**Kick-off: desktop glue dispensing machine with camera positioning**

Small electronics and device assemblers still lay glue by hand or with blind timers. They buy one or two machines at a time, change products weekly, and have one technician. We will build them a benchtop three-axis dispenser that finds the part with a camera and applies glue with a jet valve. We plan 300 a year.

What it must do:
- Put the nozzle anywhere in 300 x 300 x 100 mm over the work plate.
- Move at 800 mm/s in the plane and 200 mm/s vertically.
- Carry up to 5 kg of tools, and 8 kg of fixture and parts.
- Return to a point within 0.05 mm.
- Take customers' existing fixtures, which bolt down with M4 screws on a 40 mm pitch.

Where it lives:
- On a bench 800 mm deep, with 1.5 m of length for everything, including screen, keyboard and valve controller.
- At most 75 kg complete, because the benches are ordinary ones.
- One 230 V, 10 A socket and shop air at 0.5 to 0.7 MPa.
- Indoors, two shifts a day, with glue drips and wiping solvent.

Safety and service:
- Electrical equipment to IEC 60204-1. The emergency stop must work without the computer, and nothing may restart by itself.
- The tools must not sink when power fails, and the glue must not keep flowing.
- The technician must reach the drives' plugs and the stop wiring without dismantling the machine.

The complete station should sell for about EUR 15,000, so parts and labour must stay near EUR 9,000.

We have turning, milling, welding, laser cutting, folding and an assembly hall. Regular suppliers cover castings, forgings, mouldings, extrusions, gears, stone bases, circuit boards, plating, painting and motion components.

**Design reasoning**

**What moves, and how heavy it is**

I start with the moving masses. The table with its carriage should come to about 3 kg, plus 8 kg of load. The head, with its vertical axis, boxes and valve, should come to about 11 kg, and I add the full 5 kg of tools on top. That makes 16 kg sideways and about 8.4 kg vertically.

There are two sensible layouts. In the first, a gantry travels over a fixed table. Then the Y axis has to push the beam, both columns and the head, and it needs a drive on each side to keep square. In the second, the bridge stands still and the table runs under it, so Y moves 11 kg with one screw down the middle. The table is 150 mm deep and sweeps 450 mm, which fits a base 635 mm deep. I take the second: it saves a motor and a drive, and the price needs that.

A stone base would be stiff and quiet, but 540 x 635 x 100 mm of granite weighs 93 kg, and the whole station may weigh 75. So the base is a bolted frame of 12 mm aluminium plates under a folded steel skin.

**One linear unit, used twice**

X and Y have the same travel and speed, and move 16 and 11 kg, so I design one unit and build it 600 times a year. Its bed is a 6063 extrusion, 125 x 90 mm and 500 mm long, with ledges for two 15 mm profile rails, a channel for the screw and two cable ways. Milling it from solid would start from 15 kg of aluminium each time. 600 beds use 300 m of profile a year, enough to carry a die. Milling is left to the rail seats, the support seat, a cable slot and the ends. The ends set the frame's width and squareness.

A belt would be cheaper, but it stretches with load, and I want 0.05 mm. I choose a 16 mm ball screw. A 10 mm lead at 3,000 rpm gives only 500 mm/s. A 16 mm lead gives 3,000 x 16 / 60 = 800 mm/s, exactly the target.

A 200 W servo gives 0.64 N m, so the thrust is 0.64 x 2π x 0.9 / 0.016 = 226 N. With screw and rotor counted in, X accelerates about 23 kg. At 5 m/s² that takes 115 N and reaches full speed in 64 mm. Y needs less.

Two 7001 angular contact bearings at the motor end take the thrust. A 6000 bearing floats at the other end, so the screw can grow with heat.

The guides have plenty in hand. Even with all 16 kg hung at the nozzle, 210 mm ahead of the X rails, the rails see 157 x 210 / 82 = 402 N each, shared by two blocks rated at 11.4 kN apiece.

The bridge stands on two hollow columns, 110 x 30 mm, bolted to the sides of the base. Sideways is their weak direction. Between frame and beam 228 mm are free. With 80 N from the accelerating head and both ends held, they give 80 L³ / (24 E I) = 0.003 mm.

**The vertical axis must not fall**

Z uses a 12 x 4 ball screw and a 100 W motor: 200 mm/s at 3,000 rpm, and 452 N rated against 82 N of weight. A ball screw runs back under load, so a spring-applied brake sits on its lower end. The weight asks for 82 x 0.004 / 2π = 0.05 N m, and the brake holds 0.5. The Z drive itself releases it, so it opens only while the motor has torque.

**Valve in front, camera behind**

The valve needs cleaning often, so it goes at the front, where it comes off sideways with two screws. A dowel gives it its height again. The camera looks down behind it, between two cheeks with windows for fingers to set the lens. The price of this is an offset of 65.5 mm fore and aft. The syringe hangs above the valve, ahead of the camera, so a drip misses the optics.

**Keeping glue out and fingers safe**

The table passes the deck on two legs 8 mm wide, through slots of 10 mm, which take no finger. A strip 114 mm wide covers them, and the saddle reaches round its edges. The X screw hides behind a flat strip in the same way.

Optical switches trip 1 mm past the travel of each axis. On X and Y, polyurethane buffers on the carriage meet the frame after 3 mm, so a crash spares the screw supports.

The stop button's two contacts are the two channels of a safety relay. It removes torque from all three drives and cuts the contactor, brake, air valve and valve trigger. Only the reset button brings it back. The air valve vents the syringe when it is dead, so glue stops being pushed.

**How it is made**

Skins, floor and head boxes are laser-cut and folded, since 300 a year would not pay for press tools or moulds. Press-in nuts serve where no hand reaches. Screw supports, frame plates, tool plates and saddles are milled from 6061. Dowels locate beds, columns, saddles and tool plates; in some pairs the second one slips into a slot, which forgives their pitch. The bearing caps are turned. Motors, drives, screws, rails, valve, camera, computer, arm and screen are bought.

**Wires and air**

The drives, contactor and safety relay stand on an upright plate to the right of the Y bed, with their plugs facing a hatch. Computer and I/O board lie to the left. Seven leads and an air tube climb inside the left column, run along the beam and cross to the head in a drag chain. It bends at about 70 mm, more than ten times the thickest lead. A loop of conduit gives the valve and camera leads their vertical stroke.

**Putting it together**

The Y unit is built on the bench, and the frame is bolted round it. Then come the floor with its electrics, front and rear panels, columns and X unit, the Z unit, and the tools. The machine is wired while the base is open. The deck goes on late, then saddle, strip and table. Holes in the cross members line up with the grease nipples of the Y blocks.

**Check against the brief**

The model that follows is still drawn without the guard and the shorter arm swing that I ask for below. Both must be in it before release.

- Reach: met. The nozzle covers 300 x 300 mm, from 4 to 104 mm above the table. The plate itself is 200 x 150 mm, so larger work overhangs it.
- Speed: met, at the motors' rated speed and with no margin.
- Loads of 5 and 8 kg: met by thrust, guides and brake, as worked above. The Z guides see 82 x 138 / 84 = 135 N on two blocks, rated at 2.84 kN apiece. With the 8 kg at the plate's edge, 100 mm off the middle, a Y rail sees 108 / 2 + 78 x 100 / 82 = 149 N, on two blocks of 11.4 kN.
- Return within 0.05 mm: to be tested.
- Two shifts a day among drips and solvent: strips, wipers and grease points are built in; their life is to be tested.
- Fixtures: met for screws up to 160 x 120 mm apart, with 5 x 4 M4 holes at 40 mm. Customers must be asked whether any fixture needs more, and so a larger plate.
- Bench length: met. The station takes about 1,030 mm as drawn, and under 1,330 mm with the screen arm stretched sideways, so the screen can move clear of the guard.
- Bench depth: met in the working position, with about 685 mm from stop guard to rear plugs, plus about 60 mm for their leads. Pushed right back, the screen overhangs the rear edge. The arm's stops must end its swing before that, and let the screen face the operator from its new place beside the guard; where they sit is to be worked out.
- Mass: about 63 kg estimated without the guard, to be weighed with it.
- Socket: met, 750 W behind a 6.3 A fuse. Air: met, with regulator and air valve made for 0.7 MPa.
- IEC 60204-1, stop, restart, holding and venting: built in, to be tested.
- Access to the drives' plugs: met through the right hatch, but tightly: the encoder plugs of the two rear drives end flush with the opening's edge. Access to the stop wiring: met. The relay's stop terminals begin 118 mm behind the front, so the hatch opening starts at 112 mm; from 128 mm it would leave them up to 10 mm ahead of it, and a screwdriver would reach them only at a slant. The stop button's contacts would need the front panel off, so the panel has a screwed cover below the button, 22 mm from them. They unclip and turn their screws to its opening of 48 x 44 mm.
- Cost: not costed. Parts, labour and guard must be priced against the EUR 9,000 before release. The shared axis unit, the single Y screw, the extrusions and the folded skins serve it.

Some weak spots stay open. Camera and nozzle share only about 292 x 235 mm, so a larger part has marks that the camera can't reach. The buyers must say whether that field will do; if not, X needs 8 mm and Y 65.5 mm more travel. The two rear drives are 150 mm long, but hatch and frame window overlap by only 142 mm, so changing one means taking off table, strip, saddle and deck. The computer also lifts out upwards, and so does the supply, once the Z drive above it is out. Unless the buyers' technicians agree to this, the openings in hatches and frame must grow until these units pass sideways. Finally, one thing can't be accepted: the front is open, and at their peak X and Y can push with 675 N, and Z with 1,340 N. Before anyone works beside it, a guard must enclose the working space, and opening it must take torque from all three drives through the safety relay. The risk assessment must show that they stop before a hand gets there, and a test that the drives bear losing their mains at every loading; the guard adds cost, may weigh 12 kg at most and needs the place where screen and keyboard now reach over the deck, so these must move to the right.

design.py (build123d, millimetres) builds the pieces and their assembly, and ends with product, the parts list, where each made piece names the folder of its shop programs. Its other words: bodies: what moves as one, the first standing still; joins: how the copies of a body hold; joints: a tree, each at 0 in the pose drawn; holds_by: the pair that keeps a setting, or hand, or load; loops: pins that close a linkage; couples: gears, screws, belts and cables; cables: drawn only; order: each copy with the way it comes from, and how far; show: about six seconds of the product at work; beside: lies by the product; limp: a chain's hinge; carries: the load of its use; yearly: how many are made in a year; spec: the ratings, loads, sizes and flows of such a product; drives: what moves each axis; tools: tool points with their payload; unit: two parts of one bought reducer or screw. Part 1 of 5:

FILE: design.py
"""Benchtop three-axis glue dispenser with camera positioning and a jet valve; travel 300 x 300 x 100."""

import math
from functools import cache
from types import SimpleNamespace

from build123d import *


# ---------------------------------------------------------------- standard sizes
PITCH = {3: 0.5, 4: 0.7, 5: 0.8, 6: 1, 8: 1.25}  # ISO metric coarse
TAP_DRILL = {3: 2.5, 4: 3.3, 5: 4.2, 6: 5, 8: 6.8}
CLEAR = {3: 3.4, 4: 4.5, 5: 5.5, 6: 6.6, 8: 9}  # ISO 273 medium
COUNTERBORE = {3: (6.5, 3.4), 4: (8, 4.4), 5: (10, 5.4), 6: (11, 6.4), 8: (15, 8.6)}  # for ISO 4762 heads
CAP_HEAD = {3: (5.5, 2.5), 4: (7, 3), 5: (8.5, 4), 6: (10, 5), 8: (13, 6)}  # head diameter, key
BUTTON_HEAD = {3: (5.7, 1.65, 2), 4: (7.6, 2.2, 2.5), 5: (9.5, 2.75, 3), 6: (10.5, 3.3, 4)}  # diameter, height, key
SUNK_HEAD = 2.24  # ISO 10642 head, in thread diameters
CLINCH_HOLE, STANDOFF_HOLE = 5.4, 4.2  # M4 self-clinching nut; M3 standoff or nut
LEAD_IN = 0.5
TIGHT, SLIP = -0.02, 0.02  # a dowel is pressed into one hole and slips into the other
SLOT_PLAY, SLOT_DEPTH = 2, 7  # the second dowel of a pair slips into a slot so much longer than wide, which forgives their pitch
SHEET, BEND_R = 1.5, 1.5
SHEET_PLAY, LAP_PLAY = 1, 0.25  # round a folded and coated piece; at a flange that its screws draw home
BEND = SHEET + BEND_R  # what a square bend takes of each leg

# ---------------------------------------------------------------- base
BASE_W, BASE_D, FOOT_H, DECK_Z = 540, 635, 20, 144
DECK_Y = 88  # seam between deck and front panel
NOSE = [(DECK_Y, DECK_Z), (64, DECK_Z), (0, 100), (0, 84), (52, FOOT_H), (DECK_Y - 2, FOOT_H)]  # outside of the front panel, y and z
NOSE_R = 3
FLOOR_Z = FOOT_H + SHEET
FRAME_T, FRAME_H, FRAME_X = 12, DECK_Z - SHEET - FLOOR_Z, 250  # plate frame under the skin
FRAME_MID = FLOOR_Z + FRAME_H / 2
SIDE_Y0, SIDE_Y1, GROOVE, GROOVE_PLAY = 68, 633, 2, 0.3
RELIEF_Y = (90, 100)  # ahead of this ramp the side plates are lower, so that the front panel slides on
SIDE_X = FRAME_X - FRAME_T / 2
CROSS_L = 2 * (FRAME_X - FRAME_T + GROOVE)
FRAME_SCREW_Z = 42  # above and below the frame's middle
SIDE_WINDOWS, SIDE_WINDOW_H = [(102, 166), (180, 346), (360, 520)], 84  # from y, to y; the electrics come out through them
CROSS_WINDOW_X, CROSS_WINDOW = 147, (138, 84)
LOOM_Y, LOOM_WINDOW = 565, (26, 50)  # way from the columns into the base
FOOT_D, FOOT_SOLE, FOOT_SEAT, FOOT_Y = 38, 32, 5.6, (130, 560)
BEARER_X, BEARER_W, BEARER_H, BEARER_SCREWS = 64.5, 17, 28, [(9.5, z) for z in (-22, -10)]  # under the deck, beside its slots
FLOOR_SCREW_Y, CROSS_SCREW_X = (235, 375), (-180, -60, 60, 180)
SKIRT_SCREW_Y, SKIRT_SCREW_Z, FLOOR_LIP = (130, 305, 480), 33.5, 22
HATCH, HATCH_AT, HATCH_WAY, HATCH_PITCH = (414, 94), (307, 85), (390, 84), (404, 60)  # one in each skirt of the deck; the relay's stop terminals face the right one
HATCH_VENTS = (50, 4, 14, 20)  # length, width, pitch, count
REAR_SCREW_Z, REAR_LIP = 20, 22
DECK_SCREW_X, DECK_SCREW_Y = 71, 623
DECK_SLOT = (10, 120, 550)  # width, from y, to y; two of them under the cover strip, too narrow for a finger
DECK_HOLES = [(x, y) for x in (-158, -130) for y in (256, 326)] + [(-185, 524)]  # for a needle sensor and a purge cup
AIR_IN = (-200, 552)
BUTTON_X, BUTTON_HOLE, STOP_X, STOP_HOLE, SLOPE_AT = (34, 84, 134), 19.2, 211, 22.3, 0.58
USB_X, USB_CUT, USB_PITCH, ROCKER_X, ROCKER_CUT, UNDERCUT_AT = 84, (15, 8), 28, 177, (28.5, 22), 0.6
BUTTON_DEPTH, ROCKER_DEPTH, INLET_DEPTH = 37, 26, 24  # behind the panel
STOP_COVER, STOP_COVER_AT, STOP_COVER_WAY, STOP_COVER_PITCH = (56, 68), (0.47, 222), (48, 44), 58  # on the undercut, below the stop button
INLET_X, INLET_CUT, FAN_X, FAN, FAN_T, FAN_PITCH = 190, (27.5, 32), -160, 60, 25, 50  # IEC 60320 C14 with fuse
SOCKET_X, SOCKET_HOLE, SOCKET_DEPTH, SOCKET_PLUG = (-112, -83), 16.2, 13.5, 39  # GX16 sockets for the valve and for its controller's supply
REAR_GLAND_X, REAR_GLAND_THREAD, REAR_GLAND_H = 120, 25, 30  # for the monitor's leads

# ---------------------------------------------------------------- columns
COLUMN_T, COLUMN_D, BEAM_TOP, CAP_T = 30, 110, 495, 3
COLUMN_Y = BASE_D - COLUMN_D / 2
COLUMN_Z = FLOOR_Z + 0.5  # the floor pan runs on under the columns
COLUMN_L = BEAM_TOP - CAP_T - COLUMN_Z
COLUMN_VOID, COLUMN_SCREW_Y, COLUMN_SINK = (66, 18), 44, 12
COLUMN_WALL = (COLUMN_T - COLUMN_VOID[1]) / 2

# ---------------------------------------------------------------- linear unit of X and Y: x along it, z up from the bed's back
TRAVEL, BED_L, BED_W, BED_H, BED_WALL = 300, 500, 125, 90, 3
CHANNEL_W, BED_FLOOR, LEDGE_H, SHOULDER, SEAT_CUT = 64, 5, 64, 2, 1
BED_VOID = (36, 58.5, 18, 50)  # cable way: from y, to y, from z, to z
BED_SCREWS, BED_DOWELS = [(y, z) for y in (-48, 48) for z in (11, 57)], [(-38, 57), (38, 57)]
RAIL_Y, SCREW_H, SHOULDER_X, HOME_X = 41, 36, 378, 100
CARRIAGE_L, CARRIAGE_W, CARRIAGE_T, BLOCK_X = 144, 122, 10, 35
LEG_Y = 20
SADDLE_SCREWS, SADDLE_DOWELS = [(x, y) for x in (-30, 30) for y in (-LEG_Y, LEG_Y)], [(0, -LEG_Y), (0, LEG_Y)]
MOTOR_WINDOW = (66, 3, 84)  # width, from z, to z
LOOM_SLOT_X, LOOM_SLOT, LOOM_SLOT_R, LOOM_SLOT_WALL = 74, (60, 28), 7, BED_W / 2 - BED_VOID[1]
SWITCH_PAST, LONG_BUFFER, SHORT_BUFFER, BUFFER_STUD, BUFFER_Y = 1, (12, 25), (10, 6), 6, 28
SWITCH_PITCH, SWITCH_FOOT, SWITCH_LEAD = 19, 4, 14
FLAG_HOLES, FLAG_L, FLAG_W, FLAG_Y = (6, 12), 25.5, 9, 40  # a flag's blade passes right through its switch
NIPPLE, NIPPLE_DOWN, GREASE_HOLE = (5, 6), 4.3, 10
LIP, JOURNAL_L, THREAD_L, DRIVE_L, BEARING_W, SPIGOT, CAP_FLANGE, IDLE_T, NUT_FLANGE = 4, 31, 10, 15, 8, 2.5, 4, 12, 10
LOCK_L, LOCK_NOSE, CAP_GAP = 15, 7, 0.5  # a bearing cap stands off its block by the gap, so that its screws clamp the outer rings
CAP_PLAY, CAP_LAND = 0.1, 7  # by so much a bearing cap's spigot and its bore are under the bearing's diameter
RAIL = SimpleNamespace(size=15, length=470, high=15, waist=11, pitch=60, holes=8, m=4, sink=(7.5, 5.3),
                       top=28, gap=4.3, wide=34, long=61.4, steel=39.4, grid=(26, 26), deep=5)  # 15 mm profile rail
Z_RAIL = SimpleNamespace(size=12, length=235, high=8, waist=10, pitch=25, holes=9, m=3, sink=(6, 4.5),
                         top=13, gap=3, wide=27, long=34.7, steel=21.7, grid=(15, 20), deep=3.5)  # 12 mm miniature rail
CARRIAGE_H, RAIL_SEAT = LEDGE_H + RAIL.top, RAIL_Y + RAIL.size / 2 + 0.05
Y_BED_Y, Y_BED_Z = 85, 38
CROSS_Y = (Y_BED_Y - FRAME_T / 2, Y_BED_Y + BED_L + FRAME_T / 2)
X_BED_Z = BEAM_TOP - BED_W / 2
LID, LID_AT, LID_SCREWS = (108, 106), X_BED_Z - 15, [(-COLUMN_SCREW_Y, 43), (-COLUMN_SCREW_Y, -45), (COLUMN_SCREW_Y, -45)]  # over the X motor's hatch in the right column

# ---------------------------------------------------------------- table and cover strips
TABLE, TABLE_Z, TABLE_GRID, TABLE_CORNER = (200, 150, 10), 195, (40, 5, 4), 3
Y_SADDLE_L, Y_SADDLE_W, RISER, LEG_W, LEG_H, WING_H, Y_SADDLE_GRIP = 80, 150, 16, 8, 8, 12, 11
Y_SADDLE_H = TABLE_Z - TABLE[2] - (Y_BED_Z + CARRIAGE_H + CARRIAGE_T)
TABLE_SCREWS = [(x, y * (Y_SADDLE_W - RISER) / 2) for x in (-30, 30) for y in (-1, 1)]
TABLE_DOWELS = [(0, y * (Y_SADDLE_W - RISER) / 2) for y in (-1, 1)]
Y_COVER_W, Y_COVER_H, Y_COVER_LIP, COVER_BLOCK_L, COVER_SCREW_X = 114, 30, 11, 20, 39
COVER_BLOCK_Y = (DECK_Y + COVER_BLOCK_L / 2, DECK_SCREW_Y)
X_COVER, X_COVER_SCREWS = (534, 98, 3), (520, 78)
X_SADDLE_L, X_SADDLE_T, X_SADDLE_H = 96, 6, 21

# ---------------------------------------------------------------- head: x across, y the height above the bench, z forward from the Z body's back
HEAD_X, HEAD_Y = HOME_X - BED_L / 2, BASE_D - CARRIAGE_H - CARRIAGE_T - X_SADDLE_H
Z_UP, Z_DOWN = 20, 80
Z_BODY_W, Z_BODY_T, Z_BOTTOM, Z_TOP, Z_CHANNEL_W, Z_FLOOR = 100, 40, 378, 634, 44, 8
Z_RAIL_X, Z_RAIL_AT, Z_SCREW_H, Z_SHOULDER, Z_BLOCK_Y = 36, 514, 29, 571, 42
RISER_AT = (387, 505)  # heights of the X saddle's two risers
Z_DOWEL_X = 10
Z_PLATE_T, Z_PLATE_SCREWS = 10, [(x, z) for x in (-36, 36) for z in (10, 28)]
Z_BOSS, Z_END_SCREWS = 3, [(x, z) for x in (-27, 27) for z in (14, 32)]  # of the idle block, which closes the body's lower end
Z_BUFFER_H, Z_LONG_BUFFER_X, Z_SHORT_BUFFER_X = 57, 36, 7
Z_FLAG_AT, Z_SWITCH_H, Z_SWITCH_SLOT = 479, 33, 7  # the switches sit on the body's left side, and their slots lie so far from it
BRAKE, BRAKE_CIRCLE, BRAKE_HUB = (46, 18), 40, (16, 8)  # on the lower end of the Z screw
SLIDE_AT, SLIDE_L, SLIDE_T, SLIDE_GAP = 546, 120, 14, (42, 6)
SLIDE_H = Z_BODY_T + Z_RAIL.top
Z_COVER_W, Z_COVER_H, Z_COVER_SCREW_X = 40, 63, 14
TOOL_W, TOOL_T, TOOL_BOTTOM, TOOL_TOP = 120, 10, 318, 613
TOOL_H = SLIDE_H + SLIDE_T
TOOL_FACE = TOOL_H + TOOL_T
TOOL_SCREWS, TOOL_DOWELS = [(x, y) for x in (-36, 36) for y in (-42, 0, 42)], [(-36, 21), (36, 21)]
TOOL_HOLES = [(x, 597 - 44 * k) for x in (-50, 50) for k in range(4)]
CHEEK_T, CHEEK_D, CHEEK_TOP, VALVE_PLATE_TOP = 10, 50, 448, 412
CHEEK_X, CHEEK_BACK_SCREWS, CHEEK_FRONT_SCREWS = (TOOL_W - CHEEK_T) / 2, (345, 430), (324, 372, 404)
CHEEK_DOWEL_AT, CHEEK_WINDOW, CHEEK_WINDOW_AT = 334.5, (26, 56), (19, 388)  # fingers reach the lens through the windows
VALVE_FACE = TOOL_FACE + CHEEK_D + TOOL_T
VALVE_X, VALVE_H, VALVE_D, NOZZLE_AT, VALVE_TOP, VALVE_BACK_W = -8, 167, 40, 279, 392, 24
VALVE_HEAD, VALVE_LID_SCREWS = (36, 55, 72), (18, 19, 14)  # the pale block; pitch across and up, and height, of the screws in its lid
HOLDER, HOLDER_AT, HOLDER_SCREWS, VALVE_SCREWS = (18, 78, 13), 350, (-12, 12), (-22, 22)
HOLDER_DOWELS, VALVE_DOWEL = (0, 32), -33
HOLDER_X = VALVE_X + (VALVE_BACK_W + HOLDER[0]) / 2
VALVE_BACK, VALVE_INLET, VALVE_PLUG_Y, HEATER_BOOT, VALVE_BOOT = VALVE_H - VALVE_FACE, (22, 4, 16), -31, 42, (8, -5, 20)
CAMERA_PLATE, CAMERA_PLATE_AT, CAMERA_PLATE_SCREWS = (58, 82, 10), 456, [(-23, 34), (23, 34)]
CAMERA_PLATE_DOWELS = [(-23, -30), (23, -30)]
CAMERA, CAMERA_AT, CAMERA_SCREWS = (29, 42), 441, [(x, y) for x in (-10, 10) for y in (-12, 12)]
CAMERA_H = TOOL_FACE + CAMERA_PLATE[2] + CAMERA[0] / 2
LENS, LIGHT, LIGHT_GRIP = (30, 54), (46, 16), 8
CLIP_AT, CLIP_T, CLIP_STEM, CLIP_WALL, CLIP_SCREW_X = 536, 10, 26, 6.5, 6
SYRINGE_X, SYRINGE_H, SYRINGE_D, SYRINGE_AT, SYRINGE_FLANGE, LUER = 9, 152, 19, 489, (25, 4), (16, 18)  # it stands ahead of the camera, over the valve
SYRINGE_L = CLIP_AT + CLIP_T / 2 + SYRINGE_FLANGE[1] - SYRINGE_AT  # its flange rests on the clip
PLUG_X, PLUG_H, PLUG_D, PLUG_AT, PLUG_L = 0, 172, 13, 504, 76
SHELF_AT, SHELF_T, SHELF_W, SHELF_SCREW_X = 643, 4, 46, 15
CONDUIT_D, GLAND_BORE, GLAND_D, GLAND_H, GLAND_SEAT, GLAND_THREAD, GLAND_OUT = 34.5, 26, 44, 40, 14, 32, 107
BOX_W, BOX_H, BOX_D, BOX_AT = 100, 123, 57, 636.5
BOX_X, BOX_TOP = (Z_BODY_W + BOX_W) / 2 + SHEET_PLAY, BOX_AT + BOX_H / 2
BOX_SCREW_Y, BOX_SCREW_H, WING_T, WING_LIP = (-36, 36), 15, 3, 24
LOOM_WAY, LOOM_WAY_AT, SMALL_WAY, MOTOR_WAY_AT, WAY_R = (56, 42), (90, 22.5), (34, 16), 28, 6  # windows for cables and tubes
GAUGE_AT, GAUGE_D, KNOB_AT, KNOB_D, KNOB_HOLE = 29, 50, -27, 30, 20.2  # from the left box's middle
REGULATOR_PORTS = [(-10, 0), (10, 0), (0, 11)]  # in, out and to the gauge
FLOW_PORTS, FLOW_PORT_H, FLOW_PORT_L, FLOW_NEEDLE_AT = [(180, 0), (218, 36)], 15, 18, 62  # out and in: bearing and rise
OUTLETS, OUTLET_HOLE, FLOW_AT, SPARE_AT, BOX_GLAND_X = [(-18, 8), (-18, -25)], 12.2, (16, 35), (17, 8), 2  # from the right box's middle
AIR_VALVE, AIR_VALVE_COIL, AIR_VALVE_AT, AIR_VALVE_SCREW_X, AIR_VALVE_PORT = (44, 27, 10), 22, (-91, 650), 16, (8, 8)  # on the back of the wing plate
AIR_VALVE_PORTS = [(0, -1), (5, 1), (-5, 1)]  # in, to the upper and to the lower outlet: x, and the side that it lies on
WING_BOTTOM, WING_KNEE, WING_SCREWS = 546, 100, [(x, y) for x in (-36, 36) for y in (560, 592)]
CHAIN_W, CHAIN_H, CHAIN_BORE, CHAIN_PITCH, CHAIN_STOP = 54, 32, (40, 24), 20, 30
CHAIN_BEND_X, LYING_LINKS, BEND_PINS, HANGING_LINKS = 151, 13, 11, 8
CHAIN_Y, CHAIN_STEP = BASE_D - (BED_VOID[2] + BED_VOID[3]) / 2, 180 / BEND_PINS
CHAIN_END_L, CHAIN_SCREW_X, CHAIN_SCREW_Y = 30, 20, 10
LOOM = {"motor": (6, -1, -1), "encoder": (5, 0, -1), "air": (4, 1, -1), "brake": (4, -0.5, 0), "earth": (3, 0.5, 0),
        "camera": (5, -1, 1), "valve": (5, 0, 1), "signals": (6, 1, 1)}  # what the chain carries: diameter, lane and layer; layer 1 lies inside the bend
LANE, LANE_OFF, LAYER, CLAMP, CLAMP_AT = 8, -1, 5, (6, CHAIN_BORE[0], CHAIN_BORE[1] + 2), 11
CHAIN_FIXED_X, CHAIN_MOVING_X = (CHAIN_BEND_X - n * CHAIN_PITCH - CHAIN_SCREW_X for n in (LYING_LINKS, HANGING_LINKS))
TRAY_AT, TRAY_T = BEAM_TOP + CHAIN_PITCH / math.tan(math.radians(CHAIN_STEP / 2)), 2  # top of the chain bracket
BRACKET_X, BRACKET_SCREWS = (-72, 140), [(x, 615) for x in (-62, 62, 130)]
TOWER_X, TOWER_OUT, TOWER_D, TOWER_BASE, TIER, TOWER_CAP, TOWER_SCREW_X = -34, 33, 44, 52, 30, 12, 14
HUB_AT, HUB, HUB_SCREW_X, HUB_PORTS, HUB_PITCH, HUB_PLUG_L, SHELF_LEAD = (5, 100), (110, 28, 16), 49, 6, 15, 12, (20, 38)
GROMMET = (12, 8, 16, 2)  # hole, bore, flange and its thickness

# ---------------------------------------------------------------- screw drives: z along the screw from its fixed bearing, y away from the bed
XY = SimpleNamespace(d=16, lead=16, length=SHOULDER_X - IDLE_T, journal=12, bearing=28, drive=10, end=10, tail=3, idle=(26, 8), groove=(9.6, 1.1),
                     nut=(32, 28), flange=(53, 38), bolts=42, angles=(30, 150, 210, 330), nut_at=343,
                     housing=(46, 28, 20, CARRIAGE_H - SCREW_H), housing_m=5, housing_screws=[(x, z) for x in (-17, 17) for z in (7, 21)],
                     wide=CHANNEL_W - 0.2, below=SCREW_H - BED_FLOOR, above=30, foot_x=16, cap=(46, 38, 4), lock=22, coupling=(30, 32),
                     motor=(60, 72, 7), pilot=(50, 3), motor_bolts=70, shaft=(14, 30), motor_at=-78)
ZD = SimpleNamespace(d=12, lead=4, length=Z_SHOULDER - Z_BOTTOM - Z_BOSS, journal=10, bearing=26, drive=8, end=8, tail=32, idle=(22, 7), groove=(7.6, 0.9),
                     nut=(24, 30), flange=(40, 30), bolts=32, angles=(45, 135, 225, 315), nut_at=78,
                     housing=(42, 40, 17, SLIDE_H - Z_SCREW_H), housing_m=4, housing_screws=[(x, z) for x in (-16, 16) for z in (19, 29)],
                     wide=Z_CHANNEL_W - 0.2, below=Z_SCREW_H - Z_FLOOR, above=22, foot_x=14, cap=(41, 34, 3), lock=19, coupling=(25, 30),
                     motor=(40, 80, 5), pilot=(30, 2.5), motor_bolts=46, shaft=(8, 25), motor_at=Z_SHOULDER - Z_TOP - Z_PLATE_T)
BLOCK_T = LIP + 2 * BEARING_W + SPIGOT - CAP_GAP
MOTOR_PLATE_T, MOTOR_PLATE_BORE, MOTOR_PLATE_FOOT, MOTOR_PLUGS = 14, 36, 8.5, (20, 38)
HOME_AT = XY.nut_at + FLAG_L + SWITCH_PAST  # where the beams of the two switches lie
LIMIT_AT = XY.nut_at - XY.housing[1] - TRAVEL - FLAG_L - SWITCH_PAST

# ---------------------------------------------------------------- electrics: mains on the right, 24 V on the left, all facing the hatches
WALL_X, WALL_T, WALL_Y, WALL_Z, WALL_FOOT = 72, 2, (95, 520), (Y_BED_Z, 130), 24  # the drive plate stands beside the Y bed, and cables pass between its legs
WALL_LEGS, WALL_FOOT_SCREWS = [(95, 170), (370, 430), (490, 520)], [(WALL_X - 15, y) for y in (107, 158, 382, 418, 505)]
LOWER, UPPER = 59, 106  # the two tiers on it
DRIVE, DRIVE_AT, DRIVE_SCREWS = (150, 40, 130), [(440, UPPER), (440, LOWER), (262, UPPER)], [(-69, 10), (69, -10)]  # Y, X, Z
DRIVE_PLUGS = {"mains": (-48, 26, 22), "motor": (-20, 22, 22), "sto": (0, 8, 13), "control": (27, 38, 34), "encoder": (56, 12, 34)}  # place, length, and how far it stands out
PLUG_T, PLUG_EXIT = 12, 7  # a lead leaves its plug sideways, so far from the plug's end
CONTACTOR, CONTACTOR_AT, CONTACTOR_SCREWS = (58, 45, 62), (145, UPPER), [(-24, -12), (24, 12)]
RELAY, RELAY_AT, RELAY_SCREWS = (76, 45, 111), (137, LOWER), [(-32, 10), (32, -10)]  # the safety relay
SUPPLY, SUPPLY_AT, SUPPLY_SCREWS = (97, 159, 30), (182, 272), [(x, y) for x in (-38.5, 38.5) for y in (-58.5, 58.5)]
SUPPLY_PLATE, SUPPLY_PLATE_SCREWS = (97, 185), [(0, -86), (0, 86)]
FILTER, FILTER_AT, FILTER_SCREWS = (60, 45, 30), (180, 555), [(-37, 0), (37, 0)]
PC, PC_AT, PC_SCREWS = (126, 170, 58), (-171, 415), [(x, y) for x in (-50, 50) for y in (-99, 99)]
PC_PLUG_OUT, CARD_X, CARD_PLUG = 16, 12, (44, 34)  # how far its small plugs stand out; place, width and length of the motion card's plug
GEAR_FOOT, HEAD_ROOM, KEY_ROOM = 2, 8, 10  # each unit is screwed on by its feet; holes in the pan for screw heads and for keys
BOARD, BOARD_CORNER, BOARD_AT, BOARD_LIFT = (140, 120, 1.6), 2, (-155, 185), 10
BOARD_SCREWS = [*((x, y) for x in (-65, 65) for y in (-55, 55)), (54, -15)]  # the fifth post bears the push on terminals and fuses
BOARD_PLUGS = {"purge": (-50, -52), "reset": (-38, -52), "start": (-26, -52), "Y home": (-12, -52), "Y limit": (3, -52), "safety": (18, -52), "Z drive": (34, -52),
               "X home": (-53, 52), "X limit": (-40, 52), "head": (-19, 52), "valve": (3, 52), "card": (34, 52)}  # upright
BOARD_FUSES, FUSE_PEG = [(39, 5), (51, 5)], 2.7  # holders for 5 x 20 fuses, each on a peg
BOARD_TERMINALS = {"brake": (64, -34), "fan": (64, -18), "supply": (64, -2), "valve supply": (64, 14)}  # wires come in from the right
EARTH_AT = {"inlet": (95, 570), "0 V": (150, 140), "front panel": (-120, 104), "head": (-190, 545),
            "deck": (-259, 180), "left hatch": (-259, 280), "right hatch": (259, 280)}  # studs in the floor pan
REAR_EARTH_X, NOSE_EARTH, DECK_EARTH, HATCH_EARTH_X, HEAD_EARTH_X = 155, (-148, 64), (95, 100), -160, 26
VENTS = (90, 5, 14, 22)  # length, width, pitch, count

# ---------------------------------------------------------------- monitor arm and what stands by the machine
ARM_ROOT, ARM_L, ARM_ANGLES, ARM_Z, ARM_T, ARM_BOSS = (305, 575), 160, (-35, -109), 224, 22, 32
ARM_RANGES = [(0, 60), (0, 90), (0, 20)]  # each pivot rests against its stop peg and swings only away from the head
ARM_W, ARM_TIE_AT, TIE = 22, 59, (3.6, 1.2)
ARM_PLATE, ARM_SCREW_Z = (6, 60), (178, 214)
ELBOW = tuple(p + ARM_L * f(math.radians(ARM_ANGLES[0])) for p, f in zip(ARM_ROOT, (math.cos, math.sin)))
WRIST = tuple(p + ARM_L * f(math.radians(ARM_ANGLES[1])) for p, f in zip(ELBOW, (math.cos, math.sin)))
POST_W, POST_T, POST_TOP, POST_KNEE, POST_OFF, POST_HEEL, POST_FOOT = 106, 3, 500, 260, 26, 25, 110
POST_WAIST, POST_SHOULDER_R = (56, 314, 380), 24  # width, from z, to z
POST_BEND_R = 6  # inside
POST_SCREWS, WASHER = [(x, z) for x in (-8.5, 8.5) for z in (281, 298)], (6.4, 12, 1.6)
MONITOR, MONITOR_Z, MONITOR_BACK, SCREEN, SCREEN_UP, VESA = (438, 262, 20), 449, (300, 190, 28), (408, 226), 3, 75
MONITOR_CHIN = (110, 4)  # the socket for its stand shows under the bezel
KEY_TRAY, KEY_TRAY_Y, KEY_TRAY_Z, KEY_TRAY_LIP, LIP_OUT = (456, 140, 3), -14, 215, 14, 7
KEY_TRAY_TILT = 2  # so slight that the mouse stays where it is put
KEY_TRAY_SCREWS = [(x, y) for x in (-38, 38) for y in (-30, -80)]
KEYBOARD, KEYBOARD_X, KEYBOARD_SLOPE, KEY = (322, 122, 19), -50, 6, 16  # its height is that of its middle
P_CLIP_Z, P_CLIP_SCREW, P_CLIP_H, MONITOR_LEAD = 300, 13, 6.8, 9  # on the right column
TIED_AT = ARM_T - 1 + MONITOR_LEAD / 2  # the lead's middle, over the inner link
MOUSE, MOUSE_AT = (58, 104, 32), (146, -76)
CONTROLLER, CONTROLLER_AT, FASCIA, DISPLAY = (134, 165, 132), (-343, 152), (112, 108), (80, 37, -8, 27)

UP, DOWN, RIGHT, LEFT, BACK, FRONT = (0, 0, 1), (0, 0, -1), (1, 0, 0), (-1, 0, 0), (0, 1, 0), (0, -1, 0)
ON, UNDER = (Align.CENTER, Align.CENTER, Align.MIN), (Align.CENTER, Align.CENTER, Align.MAX)
CUT = Mode.SUBTRACT


# ================================================================ features
def grid(dx, dy, x=0, y=0):
    return [(x + i * dx / 2, y + j * dy / 2) for i in (-1, 1) for j in (-1, 1)]


def ring(d, angles):
    return [(d / 2 * math.cos(math.radians(a)), d / 2 * math.sin(math.radians(a))) for a in angles]


def on(out, level, spots):
    """Seats on the face that looks along out and lies at that level; spots give the other two coordinates, in the order x, y, z."""
    k = [abs(c) for c in out].index(1)
    return [Plane(origin=(*p[:k], level, *p[k:]), z_dir=out).location for p in spots]


def frame(origin, x, z):
    return Plane(origin=origin, x_dir=x, z_dir=z).location


def drilled(seats, d, depth):
    with Locations(*seats):
        Cylinder(d / 2, depth, align=UNDER, mode=CUT)


def bored(seats, d, depth):
    """A reamed or bored seat with its lead-in."""
    drilled(seats, d, depth)
    with Locations(*seats):
        Cone(d / 2 - LEAD_IN, d / 2 + LEAD_IN, 2 * LEAD_IN, align=UNDER, mode=CUT)


def dowelled(seats, d, depth):
    """A blind reamed hole, with the drill's room under it."""
    bored(seats, d, depth)
    drilled(seats, round(d - 0.2, 1), depth + 1)


def slotted(seats, d, depth=SLOT_DEPTH):
    """The seat of a second dowel, which leaves it free along the seat's x."""
    with BuildSketch(*[Plane(seat) for seat in seats]) as slot:
        SlotOverall(d + SLOT_PLAY, d)
    extrude(slot.sketch, amount=-depth, mode=CUT)


def tapped(seats, m, depth):
    """A blind thread, drilled three pitches deeper."""
    drilled(seats, m, depth)
    drilled(seats, TAP_DRILL[m], depth + 3 * PITCH[m])


def counterbored(seats, m, depth, sink=None):
    drilled(seats, CLEAR[m], depth)
    drilled(seats, COUNTERBORE[m][0], sink or COUNTERBORE[m][1])


def countersunk(seats, m, depth):
    drilled(seats, CLEAR[m], depth)
    with Locations(*seats):
        Cone(m / 2, SUNK_HEAD * m / 2, (SUNK_HEAD - 1) * m / 2, align=UNDER, mode=CUT)


def window(seats, width, height, radius, depth):
    with BuildSketch(*[Plane(seat) for seat in seats]) as opening:
        RectangleRounded(width, height, radius) if radius else Rectangle(width, height)
    extrude(opening.sketch, amount=-depth, mode=CUT)


def block(x0, x1, y0, y1, z0, z1, mode=Mode.ADD):
    with Locations(((x0 + x1) / 2, (y0 + y1) / 2, (z0 + z1) / 2)):
        Box(abs(x1 - x0), abs(y1 - y0), abs(z1 - z0), mode=mode)


def stack(z, *steps, mode=Mode.ADD):
    """Cylinders (diameter, length), one on another from z upward."""
    for d, length in steps:
        with Locations((0, 0, z)):
            Cylinder(d / 2, length, align=ON, mode=mode)
        z += length


def hexagon(z, across, height, mode=Mode.ADD):
    with BuildSketch(Plane.XY.offset(z)) as flats:
        RegularPolygon(across / 2, 6, major_radius=False)
    extrude(flats.sketch, amount=height, mode=mode)


def folded(plane, corners, start, end, t=SHEET, r=BEND_R):
    """Sheet that lies to the left of a line through the corners on the plane, bent with inner radius r, from start to end along the plane's normal."""
    points = [Vector(*p) for p in corners]
    ways = [(b - a).normalized() for a, b in zip(points, points[1:])]
    lefts = [Vector(-w.Y, w.X) for w in ways]
    other = [p + (a + b) * (t / (1 + a.dot(b))) for p, a, b in zip(points, [lefts[0], *lefts], [*lefts, lefts[-1]])]
    with BuildSketch(plane.offset(start)) as section:
        with BuildLine():
            Polyline(*points, *other[::-1], close=True)
        make_face()
        for p, q, a, b in zip(points[1:], other[1:], ways, ways[1:]):
            for corner, radius in zip((p, q) if a.cross(b).Z > 0 else (q, p), (r + t, r)):
                fillet(section.vertices().sort_by_distance(corner)[0], radius)
    extrude(section.sketch, amount=end - start, dir=plane.z_dir)


def on_nose(face, share, x):
    """A seat on a face of the front panel, that share of the way down it."""
    (y0, z0), (y1, z1) = NOSE[face], NOSE[face + 1]
    return frame((x, y0 + share * (y1 - y0), z0 + share * (z1 - z0)), RIGHT, (0, z1 - z0, y0 - y1))


def shifted(spots, at):
    return [(x + at[0], y + at[1]) for x, y in spots]


def chain_angle(pin, rolled=0):
    """How far the chain is bent at that pin, once the head has laid so many more links down on the beam."""
    return CHAIN_STEP if 0 <= pin - LYING_LINKS - rolled < BEND_PINS else 0


def rail_holes(rail):
    return [(k - (rail.holes - 1) / 2) * rail.pitch for k in range(rail.holes)]


# ================================================================ frames and hole patterns that several pieces share
Y_UNIT = frame((0, Y_BED_Y, Y_BED_Z), BACK, UP)
X_UNIT = frame((-BED_L / 2, BASE_D, X_BED_Z), RIGHT, FRONT)
UNITS = (Y_UNIT, X_UNIT)
HEAD = frame((HEAD_X, HEAD_Y, 0), RIGHT, FRONT)
XY_SCREWS = [unit * frame((SHOULDER_X, 0, SCREW_H), FRONT, LEFT) for unit in UNITS]
Z_SCREW = HEAD * frame((0, Z_SHOULDER, Z_SCREW_H), RIGHT, FRONT)
CARRIAGES = [unit * Pos(HOME_X, 0, CARRIAGE_H) for unit in UNITS]
Y_SADDLE, X_SADDLE = (at * Pos(0, 0, CARRIAGE_T) for at in CARRIAGES)
SLIDE = HEAD * Pos(0, SLIDE_AT, SLIDE_H)
BOXES = [HEAD * Pos(side * BOX_X, BOX_AT, 0) for side in (-1, 1)]
BRACKET = Pos(HEAD_X, HEAD_Y + WING_T, TRAY_AT)
POST = Pos(WRIST[0], WRIST[1] - POST_OFF, 0)
INNER_LINK = Pos(*ARM_ROOT, ARM_Z) * Rot(0, 0, ARM_ANGLES[0])
WALL = frame((WALL_X, 0, 0), BACK, RIGHT)  # the face of the drive plate: x is the machine's y, and y its z
KEY_DESK = Pos(0, KEY_TRAY_Y, KEY_TRAY_Z) * Rot(KEY_TRAY_TILT, 0, 0)  # the tray's underside, from the post

GLANDS = [BOXES[1] * frame((BOX_GLAND_X, BOX_H / 2, BOX_D / 2), RIGHT, BACK), HEAD * frame((0, SHELF_AT, GLAND_OUT), RIGHT, BACK)]
BULKHEADS = [Pos(*AIR_IN, DECK_Z), *(BOXES[1] * Pos(*p, BOX_D) for p in OUTLETS)]
GAUGE, REGULATOR, FLOW_VALVE = BOXES[0] * Pos(0, GAUGE_AT, BOX_D), BOXES[0] * Pos(0, KNOB_AT, BOX_D), BOXES[1] * Pos(*FLOW_AT, BOX_D)
VALVE = HEAD * frame((VALVE_X, NOZZLE_AT, VALVE_H), RIGHT, BACK)
CAMERA_SEAT = HEAD * frame((0, CAMERA_AT, CAMERA_H), RIGHT, BACK)
LINE_PLUG, SYRINGE = (HEAD * frame(p, RIGHT, BACK) for p in ((PLUG_X, PLUG_AT, PLUG_H), (SYRINGE_X, SYRINGE_AT, SYRINGE_H)))
AIR_VALVE_SEAT = HEAD * frame((*AIR_VALVE_AT, -WING_T), LEFT, DOWN)
AIR_VALVE_MOUTHS = [frame((x, side * AIR_VALVE[1] / 2, AIR_VALVE[2] / 2), RIGHT, (0, side, 0)) for x, side in AIR_VALVE_PORTS]
BRAKE_SEAT = Z_SCREW * Pos(0, 0, ZD.length + Z_BOSS + Z_PLATE_T)
TOWER = BRACKET * Pos(TOWER_X, TOWER_OUT)
CHAIN_ENDS = [Pos(CHAIN_FIXED_X, CHAIN_Y, BEAM_TOP), Pos(CHAIN_MOVING_X, CHAIN_Y, TRAY_AT)]
CHAIN_PINS = [CHAIN_ENDS[0] * Pos(CHAIN_SCREW_X, 0, CHAIN_H / 2)]  # each link's frame, at its rear pin; the last is the moving end's
for pin in range(1, LYING_LINKS + BEND_PINS + HANGING_LINKS):
    CHAIN_PINS.append(CHAIN_PINS[-1] * Pos(CHAIN_PITCH, 0) * Rot(0, -chain_angle(pin), 0))
FLOW_SEATS = [Pos(0, 0, FLOW_PORT_H) * Rot(0, 0, bearing) * Rot(0, 90 - rise, 0) for bearing, rise in FLOW_PORTS]
NEEDLE_SEAT = Rot(0, 0, FLOW_NEEDLE_AT) * frame((9, 0, FLOW_PORT_H), UP, RIGHT)
HEATER_SEAT = frame((-8, VALVE_PLUG_Y, VALVE_TOP - NOZZLE_AT - 30), UP, LEFT)
BOOT_SEAT = Pos(*VALVE_BOOT[:2], VALVE_TOP - NOZZLE_AT + VALVE_HEAD[1])
SCREEN_SEAT = POST * frame((0, -POST_T, MONITOR_Z), RIGHT, FRONT)
DESK_TOP = POST * KEY_DESK * Pos(0, 0, KEY_TRAY[2])
CONTROLLER_SEAT = Pos(*CONTROLLER_AT)
BUTTONS, STOP = [on_nose(1, SLOPE_AT, x) for x in BUTTON_X], on_nose(1, SLOPE_AT, STOP_X)
USB, ROCKER = on_nose(3, UNDERCUT_AT, USB_X), on_nose(3, UNDERCUT_AT, ROCKER_X)
STOP_COVER_SEAT = on_nose(3, *STOP_COVER_AT)
STOP_COVER_SCREWS = [STOP_COVER_SEAT * Pos(0, side * STOP_COVER_PITCH / 2) for side in (-1, 1)]
USB_SCREWS = [USB * Pos(side * USB_PITCH / 2, 0) for side in (-1, 1)]
REAR_Y = SIDE_Y1 + SHEET
INLET, FAN_SEAT, REAR_GLAND, *SOCKETS = (frame((x, REAR_Y, FRAME_MID), LEFT, BACK) for x in (INLET_X, FAN_X, REAR_GLAND_X, *SOCKET_X))
HATCHES = [frame((side * BASE_W / 2, *HATCH_AT), BACK, (side, 0, 0)) for side in (-1, 1)]
HATCH_SCREWS = [at * Pos(*p) for at in HATCHES for p in grid(*HATCH_PITCH)]
FLOOR_EARTHS = {name: frame((*p, FLOOR_Z), way, UP) for (name, p), way in zip(EARTH_AT.items(), (FRONT, BACK, RIGHT, RIGHT, FRONT, FRONT, FRONT))}
PANEL_EARTHS = {"front panel": frame((*NOSE_EARTH, FLOOR_Z), RIGHT, UP), "rear panel": frame((REAR_EARTH_X, SIDE_Y1, FRAME_MID), DOWN, FRONT),
                "deck": frame((SHEET - BASE_W / 2, *DECK_EARTH), DOWN, RIGHT),
                **{name: at * frame((HATCH_EARTH_X, 0, 0), RIGHT, DOWN) for name, at in zip(("left hatch", "right hatch"), HATCHES)}}
EARTHS, HEAD_EARTH = [*FLOOR_EARTHS.values(), *PANEL_EARTHS.values()], HEAD * frame((HEAD_EARTH_X, Z_TOP + Z_PLATE_T / 2, 0), BACK, DOWN)  # the coat is masked under each lug
BEARERS = [Pos(side * BEARER_X, Y_BED_Y + BED_L / 2, DECK_Z - SHEET) * Rot(0, 0, 90 - 90 * side) for side in (-1, 1)]
LID_SEAT = frame((FRAME_X + COLUMN_T, COLUMN_Y, LID_AT), BACK, RIGHT)
P_CLIP_SCREWS = [(COLUMN_Y + COLUMN_SCREW_Y, P_CLIP_Z - P_CLIP_SCREW)]
LOOM_SLOT_SEAT = frame((LOOM_SLOT_X, BED_W / 2, (BED_VOID[2] + BED_VOID[3]) / 2), RIGHT, BACK)  # in a bed
MOTOR_WAY = frame((-BOX_W / 2, MOTOR_WAY_AT, Z_SCREW_H), BACK, LEFT)  # in the right box
FAN_SCREWS = [FAN_SEAT * Pos(*p) for p in grid(FAN_PITCH, FAN_PITCH)]
REAR_SCREWS = grid(2 * SIDE_X, 2 * REAR_SCREW_Z, 0, FRAME_MID)
FEET = [(x, y) for x in (-SIDE_X, SIDE_X) for y in FOOT_Y]
FLOOR_SCREWS = [(x, y) for x in (-SIDE_X, SIDE_X) for y in FLOOR_SCREW_Y] + [(x, CROSS_Y[1]) for x in CROSS_SCREW_X]
NOSE_SCREWS = [(x, CROSS_Y[0]) for x in CROSS_SCREW_X]
SKIRT_SCREWS = [(y, SKIRT_SCREW_Z) for y in SKIRT_SCREW_Y]
DECK_SCREWS = [(-DECK_SCREW_X, DECK_SCREW_Y), (DECK_SCREW_X, DECK_SCREW_Y)]
COVER_SCREWS = [(x, y) for y in COVER_BLOCK_Y for x in (-COVER_SCREW_X, COVER_SCREW_X)]
FLOOR_GEAR = [*WALL_FOOT_SCREWS, *shifted(PC_SCREWS, PC_AT), *shifted(FILTER_SCREWS, FILTER_AT), *shifted(SUPPLY_PLATE_SCREWS, SUPPLY_AT)]
WALL_GEAR = [*(p for at in DRIVE_AT for p in shifted(DRIVE_SCREWS, at)), *shifted(CONTACTOR_SCREWS, CONTACTOR_AT), *shifted(RELAY_SCREWS, RELAY_AT)]
COLUMN_SCREWS = grid(2 * COLUMN_SCREW_Y, 2 * FRAME_SCREW_Z, COLUMN_Y, FRAME_MID)
COLUMN_DOWELS = [(COLUMN_Y + side * COLUMN_SCREW_Y, FRAME_MID) for side in (-1, 1)]
FRAME_SCREWS = [(y, FRAME_MID + side * FRAME_SCREW_Z) for y in CROSS_Y for side in (-1, 1)]
ARM_SCREWS = [(COLUMN_Y + side * COLUMN_SCREW_Y, z) for side in (-1, 1) for z in ARM_SCREW_Z]
RAIL_SCREWS = [(BED_L / 2 + x, y) for y in (-RAIL_Y, RAIL_Y) for x in rail_holes(RAIL)]
BLOCKS = grid(2 * BLOCK_X, 2 * RAIL_Y)
BLOCK_SCREWS = [p for at in BLOCKS for p in grid(*RAIL.grid, *at)]
HOUSING_SCREWS = [(SHOULDER_X - XY.nut_at + z - HOME_X, x) for x, z in XY.housing_screws]
FOOT_SCREWS = [(SHOULDER_X - z, y) for z in (XY.length + IDLE_T / 2, LIP - BLOCK_T / 2, XY.motor_at + MOTOR_PLATE_FOOT) for y in (-XY.foot_x, XY.foot_x)]
CHAIN_SCREWS = [(0, -CHAIN_SCREW_Y), (0, CHAIN_SCREW_Y)]
Z_FRONT_SCREWS, Z_BACK_SCREWS = ([(-Z_RAIL_X, y), (Z_RAIL_X, y)] for y in RISER_AT)  # the Z unit comes off with its rails on
Z_BODY_DOWELS = [(-Z_RAIL_X + Z_DOWEL_X, RISER_AT[1]), (Z_RAIL_X - Z_DOWEL_X, RISER_AT[0])]
Z_BODY_GRIP = 10  # what these screws clamp
Z_RAIL_SCREWS = [(x, Z_RAIL_AT + y) for x in (-Z_RAIL_X, Z_RAIL_X) for y in rail_holes(Z_RAIL)]
Z_BLOCKS = grid(2 * Z_RAIL_X, 2 * Z_BLOCK_Y)
Z_BLOCK_SCREWS, Z_BLOCK_SINK = [p for at in Z_BLOCKS for p in grid(*Z_RAIL.grid[::-1], *at)], 5
Z_HOUSING_SCREWS = [(x, Z_SHOULDER - ZD.nut_at + z - SLIDE_AT) for x, z in ZD.housing_screws]
Z_FOOT_SCREWS = [(x, Z_SHOULDER - LIP + BLOCK_T / 2) for x in (-ZD.foot_x, ZD.foot_x)]
Z_COVER_SCREWS = [(x, y) for x in (-Z_COVER_SCREW_X, Z_COVER_SCREW_X) for y in (Z_BOTTOM - Z_PLATE_T / 2, Z_TOP + Z_PLATE_T / 2)]
Z_LONG_BUFFERS, Z_SHORT_BUFFERS = ([(side * x, Z_BUFFER_H - Z_SCREW_H) for side in (-1, 1)] for x in (Z_LONG_BUFFER_X, Z_SHORT_BUFFER_X))
CARRIAGE_BUFFERS = [seat for out in (LEFT, RIGHT) for seat in on(out, out[0] * CARRIAGE_L / 2, [(side * BUFFER_Y, CARRIAGE_T / 2) for side in (-1, 1)])]
BRAKE_BOLTS = ring(BRAKE_CIRCLE, (90, 210, 330))
AIR_VALVE_SCREWS = [(-AIR_VALVE_SCREW_X, 0), (AIR_VALVE_SCREW_X, 0)]
CAMERA_PINS, CHEEK_PINS = shifted(CAMERA_PLATE_DOWELS, (0, CAMERA_PLATE_AT)), [(-CHEEK_X, CHEEK_DOWEL_AT), (CHEEK_X, CHEEK_DOWEL_AT)]
HOLDER_PINS = [(HOLDER_X, HOLDER_AT + y) for y in HOLDER_DOWELS]
VALVE_TAPS = on(RIGHT, VALVE_BACK_W / 2, [(VALVE_BACK - HOLDER[2] / 2, HOLDER_AT - NOZZLE_AT + z) for z in VALVE_SCREWS])
VALVE_FRONT = VALVE_BACK - 3 - VALVE_HEAD[2]
VALVE_LID_SEATS = on(FRONT, VALVE_FRONT, grid(*VALVE_LID_SCREWS[:2], 0, VALVE_TOP - NOZZLE_AT + VALVE_LID_SCREWS[2]))
CAMERA_PLATE_BOLTS = shifted(CAMERA_PLATE_SCREWS, (0, CAMERA_PLATE_AT))
CHEEK_BOLTS = [(x, y) for x in (-CHEEK_X, CHEEK_X) for y in CHEEK_BACK_SCREWS]
VALVE_PLATE_BOLTS = [(x, y) for x in (-CHEEK_X, CHEEK_X) for y in CHEEK_FRONT_SCREWS]
HOLDER_BOLTS = [(HOLDER_X, HOLDER_AT + y) for y in HOLDER_SCREWS]
CLIP_BOLTS = [(-CLIP_SCREW_X, CLIP_AT), (CLIP_SCREW_X, CLIP_AT)]
SHELF_BOLTS = [(-SHELF_SCREW_X, TOOL_H + TOOL_T / 2), (SHELF_SCREW_X, TOOL_H + TOOL_T / 2)]
CHAIN_SEAT = (CHAIN_MOVING_X - HEAD_X, CHAIN_Y - HEAD_Y - WING_T)  # on the chain bracket
TOWER_BOLTS = [(TOWER_X + side * TOWER_SCREW_X, TOWER_OUT) for side in (-1, 1)]
HUB_BOLTS = shifted([(-HUB_SCREW_X, 0), (HUB_SCREW_X, 0)], HUB_AT)
HUB_SOCKETS = [((k - (HUB_PORTS - 1) / 2) * HUB_PITCH, 9) for k in range(HUB_PORTS)]
VESA_SCREWS = grid(VESA, VESA, 0, MONITOR_Z)
SWITCH_SCREWS = [(-SWITCH_PITCH / 2, 0), (SWITCH_PITCH / 2, 0)]
SWITCHES = [at * frame((0, XY.above, z), RIGHT, BACK) for at in XY_SCREWS for z in (HOME_AT, LIMIT_AT)]  # Y home, Y limit, X home, X limit
Z_SWITCH_AT = (Z_FLAG_AT + FLAG_W / 2 + Z_UP + SWITCH_PAST, Z_FLAG_AT - FLAG_W / 2 - Z_DOWN - SWITCH_PAST)  # home above, limit below
Z_SWITCHES = [HEAD * frame((-Z_BODY_W / 2, y, Z_SWITCH_H), FRONT, LEFT) for y in Z_SWITCH_AT]
Z_FLAG = (-Z_BODY_W / 2 - Z_SWITCH_SLOT, Z_FLAG_AT)  # on the back of the tool plate
HOUSING_FLAGS = [Pos(0, FLAG_Y), frame((0, FLAG_Y, -XY.housing[1]), LEFT, DOWN)]  # one on each face of a nut housing
FLAGS = [*(at * Pos(0, 0, XY.nut_at) * seat for at in XY_SCREWS for seat in HOUSING_FLAGS), HEAD * frame((*Z_FLAG, TOOL_H), RIGHT, DOWN)]


# ================================================================ base
def make_side_plate():
    """x along the machine's depth, y up from its middle, z outward. It is the same above and below, so one piece serves both sides."""
    def local(spots):
        return shifted(spots, (0, -FRAME_MID))

    with BuildPart() as plate:
        with BuildSketch():
            high, low = FRAME_H / 2, FRAME_H / 2 - SHEET_PLAY
            Polygon((SIDE_Y0, 0), (SIDE_Y1, 0), (SIDE_Y1, high), (RELIEF_Y[1], high), (RELIEF_Y[0], low), (SIDE_Y0, low), align=None)
            mirror(about=Plane.XZ)
        extrude(amount=FRAME_T, dir=UP)
        with Locations(*[(y, 0, 0) for y in CROSS_Y]):
            Box(FRAME_T + GROOVE_PLAY, FRAME_H, GROOVE, align=ON, mode=CUT)
        for y0, y1 in SIDE_WINDOWS:
            window([Pos((y0 + y1) / 2, 0, FRAME_T)], y1 - y0, SIDE_WINDOW_H, 8, FRAME_T)
        window([Pos(LOOM_Y, 0, FRAME_T)], *LOOM_WINDOW, 8, FRAME_T)
        counterbored(on(UP, FRAME_T, local(FRAME_SCREWS)), 6, FRAME_T)
        drilled(on(UP, FRAME_T, local(COLUMN_SCREWS)), 8, FRAME_T)
        bored(on(UP, FRAME_T, local(COLUMN_DOWELS)), 5 + TIGHT, FRAME_T)
        for out in (FRONT, BACK):
            tapped(on(out, out[1] * FRAME_H / 2, [(y, FRAME_T / 2) for y in FOOT_Y]), 6, 12)
            tapped(on(out, out[1] * FRAME_H / 2, [(y, FRAME_T / 2) for y in FLOOR_SCREW_Y]), 4, 10)
        tapped(on(RIGHT, SIDE_Y1, [(side * REAR_SCREW_Z, FRAME_T / 2) for side in (-1, 1)]), 4, 10)
    return plate.part

def make_cross_member():
    """x across the machine, y up from the Y bed's underside, z away from the bed. Its top stays clear of the front panel."""
    low, mid = FLOOR_Z - Y_BED_Z, FRAME_MID - Y_BED_Z
    width, z0, z1 = MOTOR_WINDOW
    with BuildPart() as plate:
        block(-CROSS_L / 2, CROSS_L / 2, low, low + FRAME_H - SHEET_PLAY, 0, FRAME_T)
        window([Pos(0, (z0 + z1) / 2, FRAME_T)], width, z1 - z0, 7, FRAME_T)
        window([Pos(side * CROSS_WINDOW_X, mid, FRAME_T) for side in (-1, 1)], *CROSS_WINDOW, 10, FRAME_T)
        counterbored(on(UP, FRAME_T, BED_SCREWS), 6, FRAME_T)
        bored(on(DOWN, 0, BED_DOWELS[:1]), 5 + SLIP, FRAME_T)
        slotted([frame((*BED_DOWELS[1], 0), RIGHT, DOWN)], 5 + SLIP)
        drilled(on(UP, FRAME_T, [(side * RAIL_Y, CARRIAGE_H - NIPPLE_DOWN) for side in (-1, 1)]), GREASE_HOLE, FRAME_T)  # a grease gun reaches the blocks' nipples
        drilled(on(UP, FRAME_T, [(side * (BEARER_X + x), low + FRAME_H + z) for side in (-1, 1) for x, z in BEARER_SCREWS]), 4, FRAME_T)
        for out in (LEFT, RIGHT):
            tapped(on(out, out[0] * CROSS_L / 2, [(mid + side * FRAME_SCREW_Z, FRAME_T / 2) for side in (-1, 1)]), 6, 19)
        tapped(on(FRONT, low, [(x, FRAME_T / 2) for x in CROSS_SCREW_X]), 4, 10)
    return plate.part


def make_deck_bearer():
    """An angle between the cross members. x = 0 faces the Y bed, z = 0 lies under the deck."""
    half = BED_L / 2 - LAP_PLAY
    with BuildPart() as bearer:
        folded(Plane.XZ, [(BEARER_W, 0), (0, 0), (0, -BEARER_H)], BEND + SHEET - half, half - BEND - SHEET)
        folded(Plane.XY, [(BEARER_W, half), (0, half), (0, -half), (BEARER_W, -half)], -BEARER_H, -BEND - SHEET)
        for out in (FRONT, BACK):
            drilled(on(out, out[1] * half, BEARER_SCREWS), CLEAR[4], SHEET)
    return bearer.part


def column_notches(x):
    window([Pos(side * (x + COLUMN_T), BASE_D, DECK_Z) for side in (-1, 1)], 2 * COLUMN_T, 2 * (COLUMN_D + SHEET_PLAY), SHEET, DECK_Z)


def make_floor_pan():
    half = BASE_W / 2 - SHEET - LAP_PLAY
    length, width, pitch, count = VENTS
    with BuildPart() as pan:
        folded(Plane.XZ, [(-half, FOOT_H + FLOOR_LIP), (-half, FOOT_H), (half, FOOT_H), (half, FOOT_H + FLOOR_LIP)], -SIDE_Y1, -DECK_Y - 0.5)
        column_notches(half - BEND - SHEET)
        for out in (LEFT, RIGHT):
            drilled(on(out, out[0] * half, SKIRT_SCREWS), CLINCH_HOLE, SHEET)
        drilled(on(UP, FLOOR_Z, FEET), CLEAR[6], SHEET)
        drilled(on(UP, FLOOR_Z, [*FLOOR_SCREWS, *EARTH_AT.values()]), CLEAR[4], SHEET)
        drilled(on(UP, FLOOR_Z, FLOOR_GEAR), CLINCH_HOLE, SHEET)
        drilled(on(UP, FLOOR_Z, shifted(SUPPLY_SCREWS, SUPPLY_AT)), HEAD_ROOM, SHEET)
        keys = on(UP, FLOOR_Z, [(y, Y_BED_Y + x) for x, y in FOOT_SCREWS])  # the Y screw comes out with the pan in place
        window(keys[:2], KEY_ROOM, KEY_ROOM, 2, SHEET)
        drilled(keys[2:], KEY_ROOM, SHEET)
        drilled(on(UP, FLOOR_Z, shifted(BOARD_SCREWS, BOARD_AT)), STANDOFF_HOLE, SHEET)
        with BuildSketch(Plane.XY.offset(FOOT_H)):  # air inlet under the Y bed
            with Locations((0, Y_BED_Y + BED_L / 2 - 60)):
                with GridLocations(0, pitch, 1, count):
                    SlotOverall(length, width)
        extrude(amount=SHEET, mode=CUT)
    return pan.part


def make_supply_plate():
    """The supply is screwed to it from below, and the two lift out together."""
    with BuildPart() as plate:
        with BuildSketch():
            RectangleRounded(*SUPPLY_PLATE, 3)
        extrude(amount=GEAR_FOOT)
        drilled(on(UP, GEAR_FOOT, SUPPLY_SCREWS), CLEAR[3], GEAR_FOOT)
        drilled(on(UP, GEAR_FOOT, SUPPLY_PLATE_SCREWS), CLEAR[4], GEAR_FOOT)
    return plate.part


def make_drive_plate():
    """Carries drives, contactor and safety relay by their backs, so that their plugs face the right hatch."""
    with BuildPart() as plate:
        block(WALL_X - WALL_T, WALL_X, *WALL_Y, *WALL_Z)
        for y0, y1 in WALL_LEGS:
            folded(Plane.XZ, [(WALL_X - WALL_FOOT, FLOOR_Z), (WALL_X, FLOOR_Z), (WALL_X, WALL_Z[0])], -y1, -y0, t=WALL_T, r=WALL_T)
        drilled(on(RIGHT, WALL_X, WALL_GEAR), CLINCH_HOLE, WALL_T)
        drilled(on(UP, FLOOR_Z + WALL_T, WALL_FOOT_SCREWS), CLEAR[4], WALL_T)
    return plate.part


def make_deck():
    half = BASE_W / 2
    width, y0, y1 = DECK_SLOT
    with BuildPart() as deck:
        folded(Plane.XZ, [(half, FOOT_H), (half, DECK_Z), (-half, DECK_Z), (-half, FOOT_H)], -BASE_D, -DECK_Y - 0.3)
        column_notches(FRAME_X - SHEET_PLAY)
        window([Pos(side * LEG_Y, (y0 + y1) / 2, DECK_Z) for side in (-1, 1)], width, y1 - y0, 3, SHEET)
        window(HATCHES, *HATCH_WAY, 6, SHEET)
        drilled(HATCH_SCREWS, CLINCH_HOLE, SHEET)
        for out in (LEFT, RIGHT):
            drilled(on(out, out[0] * half, SKIRT_SCREWS), CLEAR[4], SHEET)
        drilled(on(UP, DECK_Z, [*DECK_SCREWS, *COVER_SCREWS[2:]]), CLEAR[4], SHEET)
        drilled(on(UP, DECK_Z, COVER_SCREWS[:2]), CLINCH_HOLE, SHEET)
        drilled(on(UP, DECK_Z, DECK_HOLES), CLEAR[5], SHEET)
        drilled(on(UP, DECK_Z, [AIR_IN]), OUTLET_HOLE, SHEET)
        drilled([PANEL_EARTHS["deck"]], CLEAR[4], SHEET)
    return deck.part


def make_side_hatch():
    """It is the same above and below, so one piece serves both sides. Its slots let the cooling air in."""
    length, width, pitch, count = HATCH_VENTS
    with BuildPart() as hatch:
        with BuildSketch():
            RectangleRounded(*HATCH, 4)
            with GridLocations(pitch, 0, count, 1):
                SlotOverall(length, width, rotation=90, mode=CUT)
        extrude(amount=SHEET)
        drilled(on(UP, SHEET, [*grid(*HATCH_PITCH), (HATCH_EARTH_X, 0)]), CLEAR[4], SHEET)
    return hatch.part


def make_front_panel():
    with BuildPart() as panel:
        folded(Plane.YZ, NOSE, -BASE_W / 2, BASE_W / 2, r=NOSE_R)
        drilled(BUTTONS, BUTTON_HOLE, SHEET)
        drilled([STOP], STOP_HOLE, SHEET)
        window([STOP_COVER_SEAT], *STOP_COVER_WAY, 4, SHEET)
        drilled(STOP_COVER_SCREWS, CLINCH_HOLE, SHEET)
        window([USB], *USB_CUT, 1, SHEET)
        drilled(USB_SCREWS, CLEAR[3], SHEET)
        window([ROCKER], *ROCKER_CUT, 0, SHEET)
        drilled(on(DOWN, FOOT_H, [*NOSE_SCREWS, NOSE_EARTH]), CLEAR[4], SHEET)
    return panel.part


def make_stop_cover():
    """Gives access to the stop button's contacts. Its screws bond it to the front panel, and the coat is masked under them."""
    with BuildPart() as cover:
        with BuildSketch():
            RectangleRounded(*STOP_COVER, 3)
        extrude(amount=SHEET)
        drilled(on(UP, SHEET, [(0, side * STOP_COVER_PITCH / 2) for side in (-1, 1)]), CLEAR[4], SHEET)
    return cover.part


def make_nose_cheek():
    """Closes an end of the front panel from inside."""
    with BuildPart() as cheek:
        with BuildSketch() as outline:
            Polygon(*NOSE[:-1], (DECK_Y, FOOT_H), align=None)
            offset(amount=-SHEET, kind=Kind.INTERSECTION)
            fillet(outline.vertices().sort_by(Axis.X)[:4], NOSE_R)
            with Locations((DECK_Y - SHEET, (FOOT_H + DECK_Z) / 2)):
                Rectangle(2 * SHEET, FRAME_H)
        extrude(amount=SHEET, dir=UP)
    return cheek.part
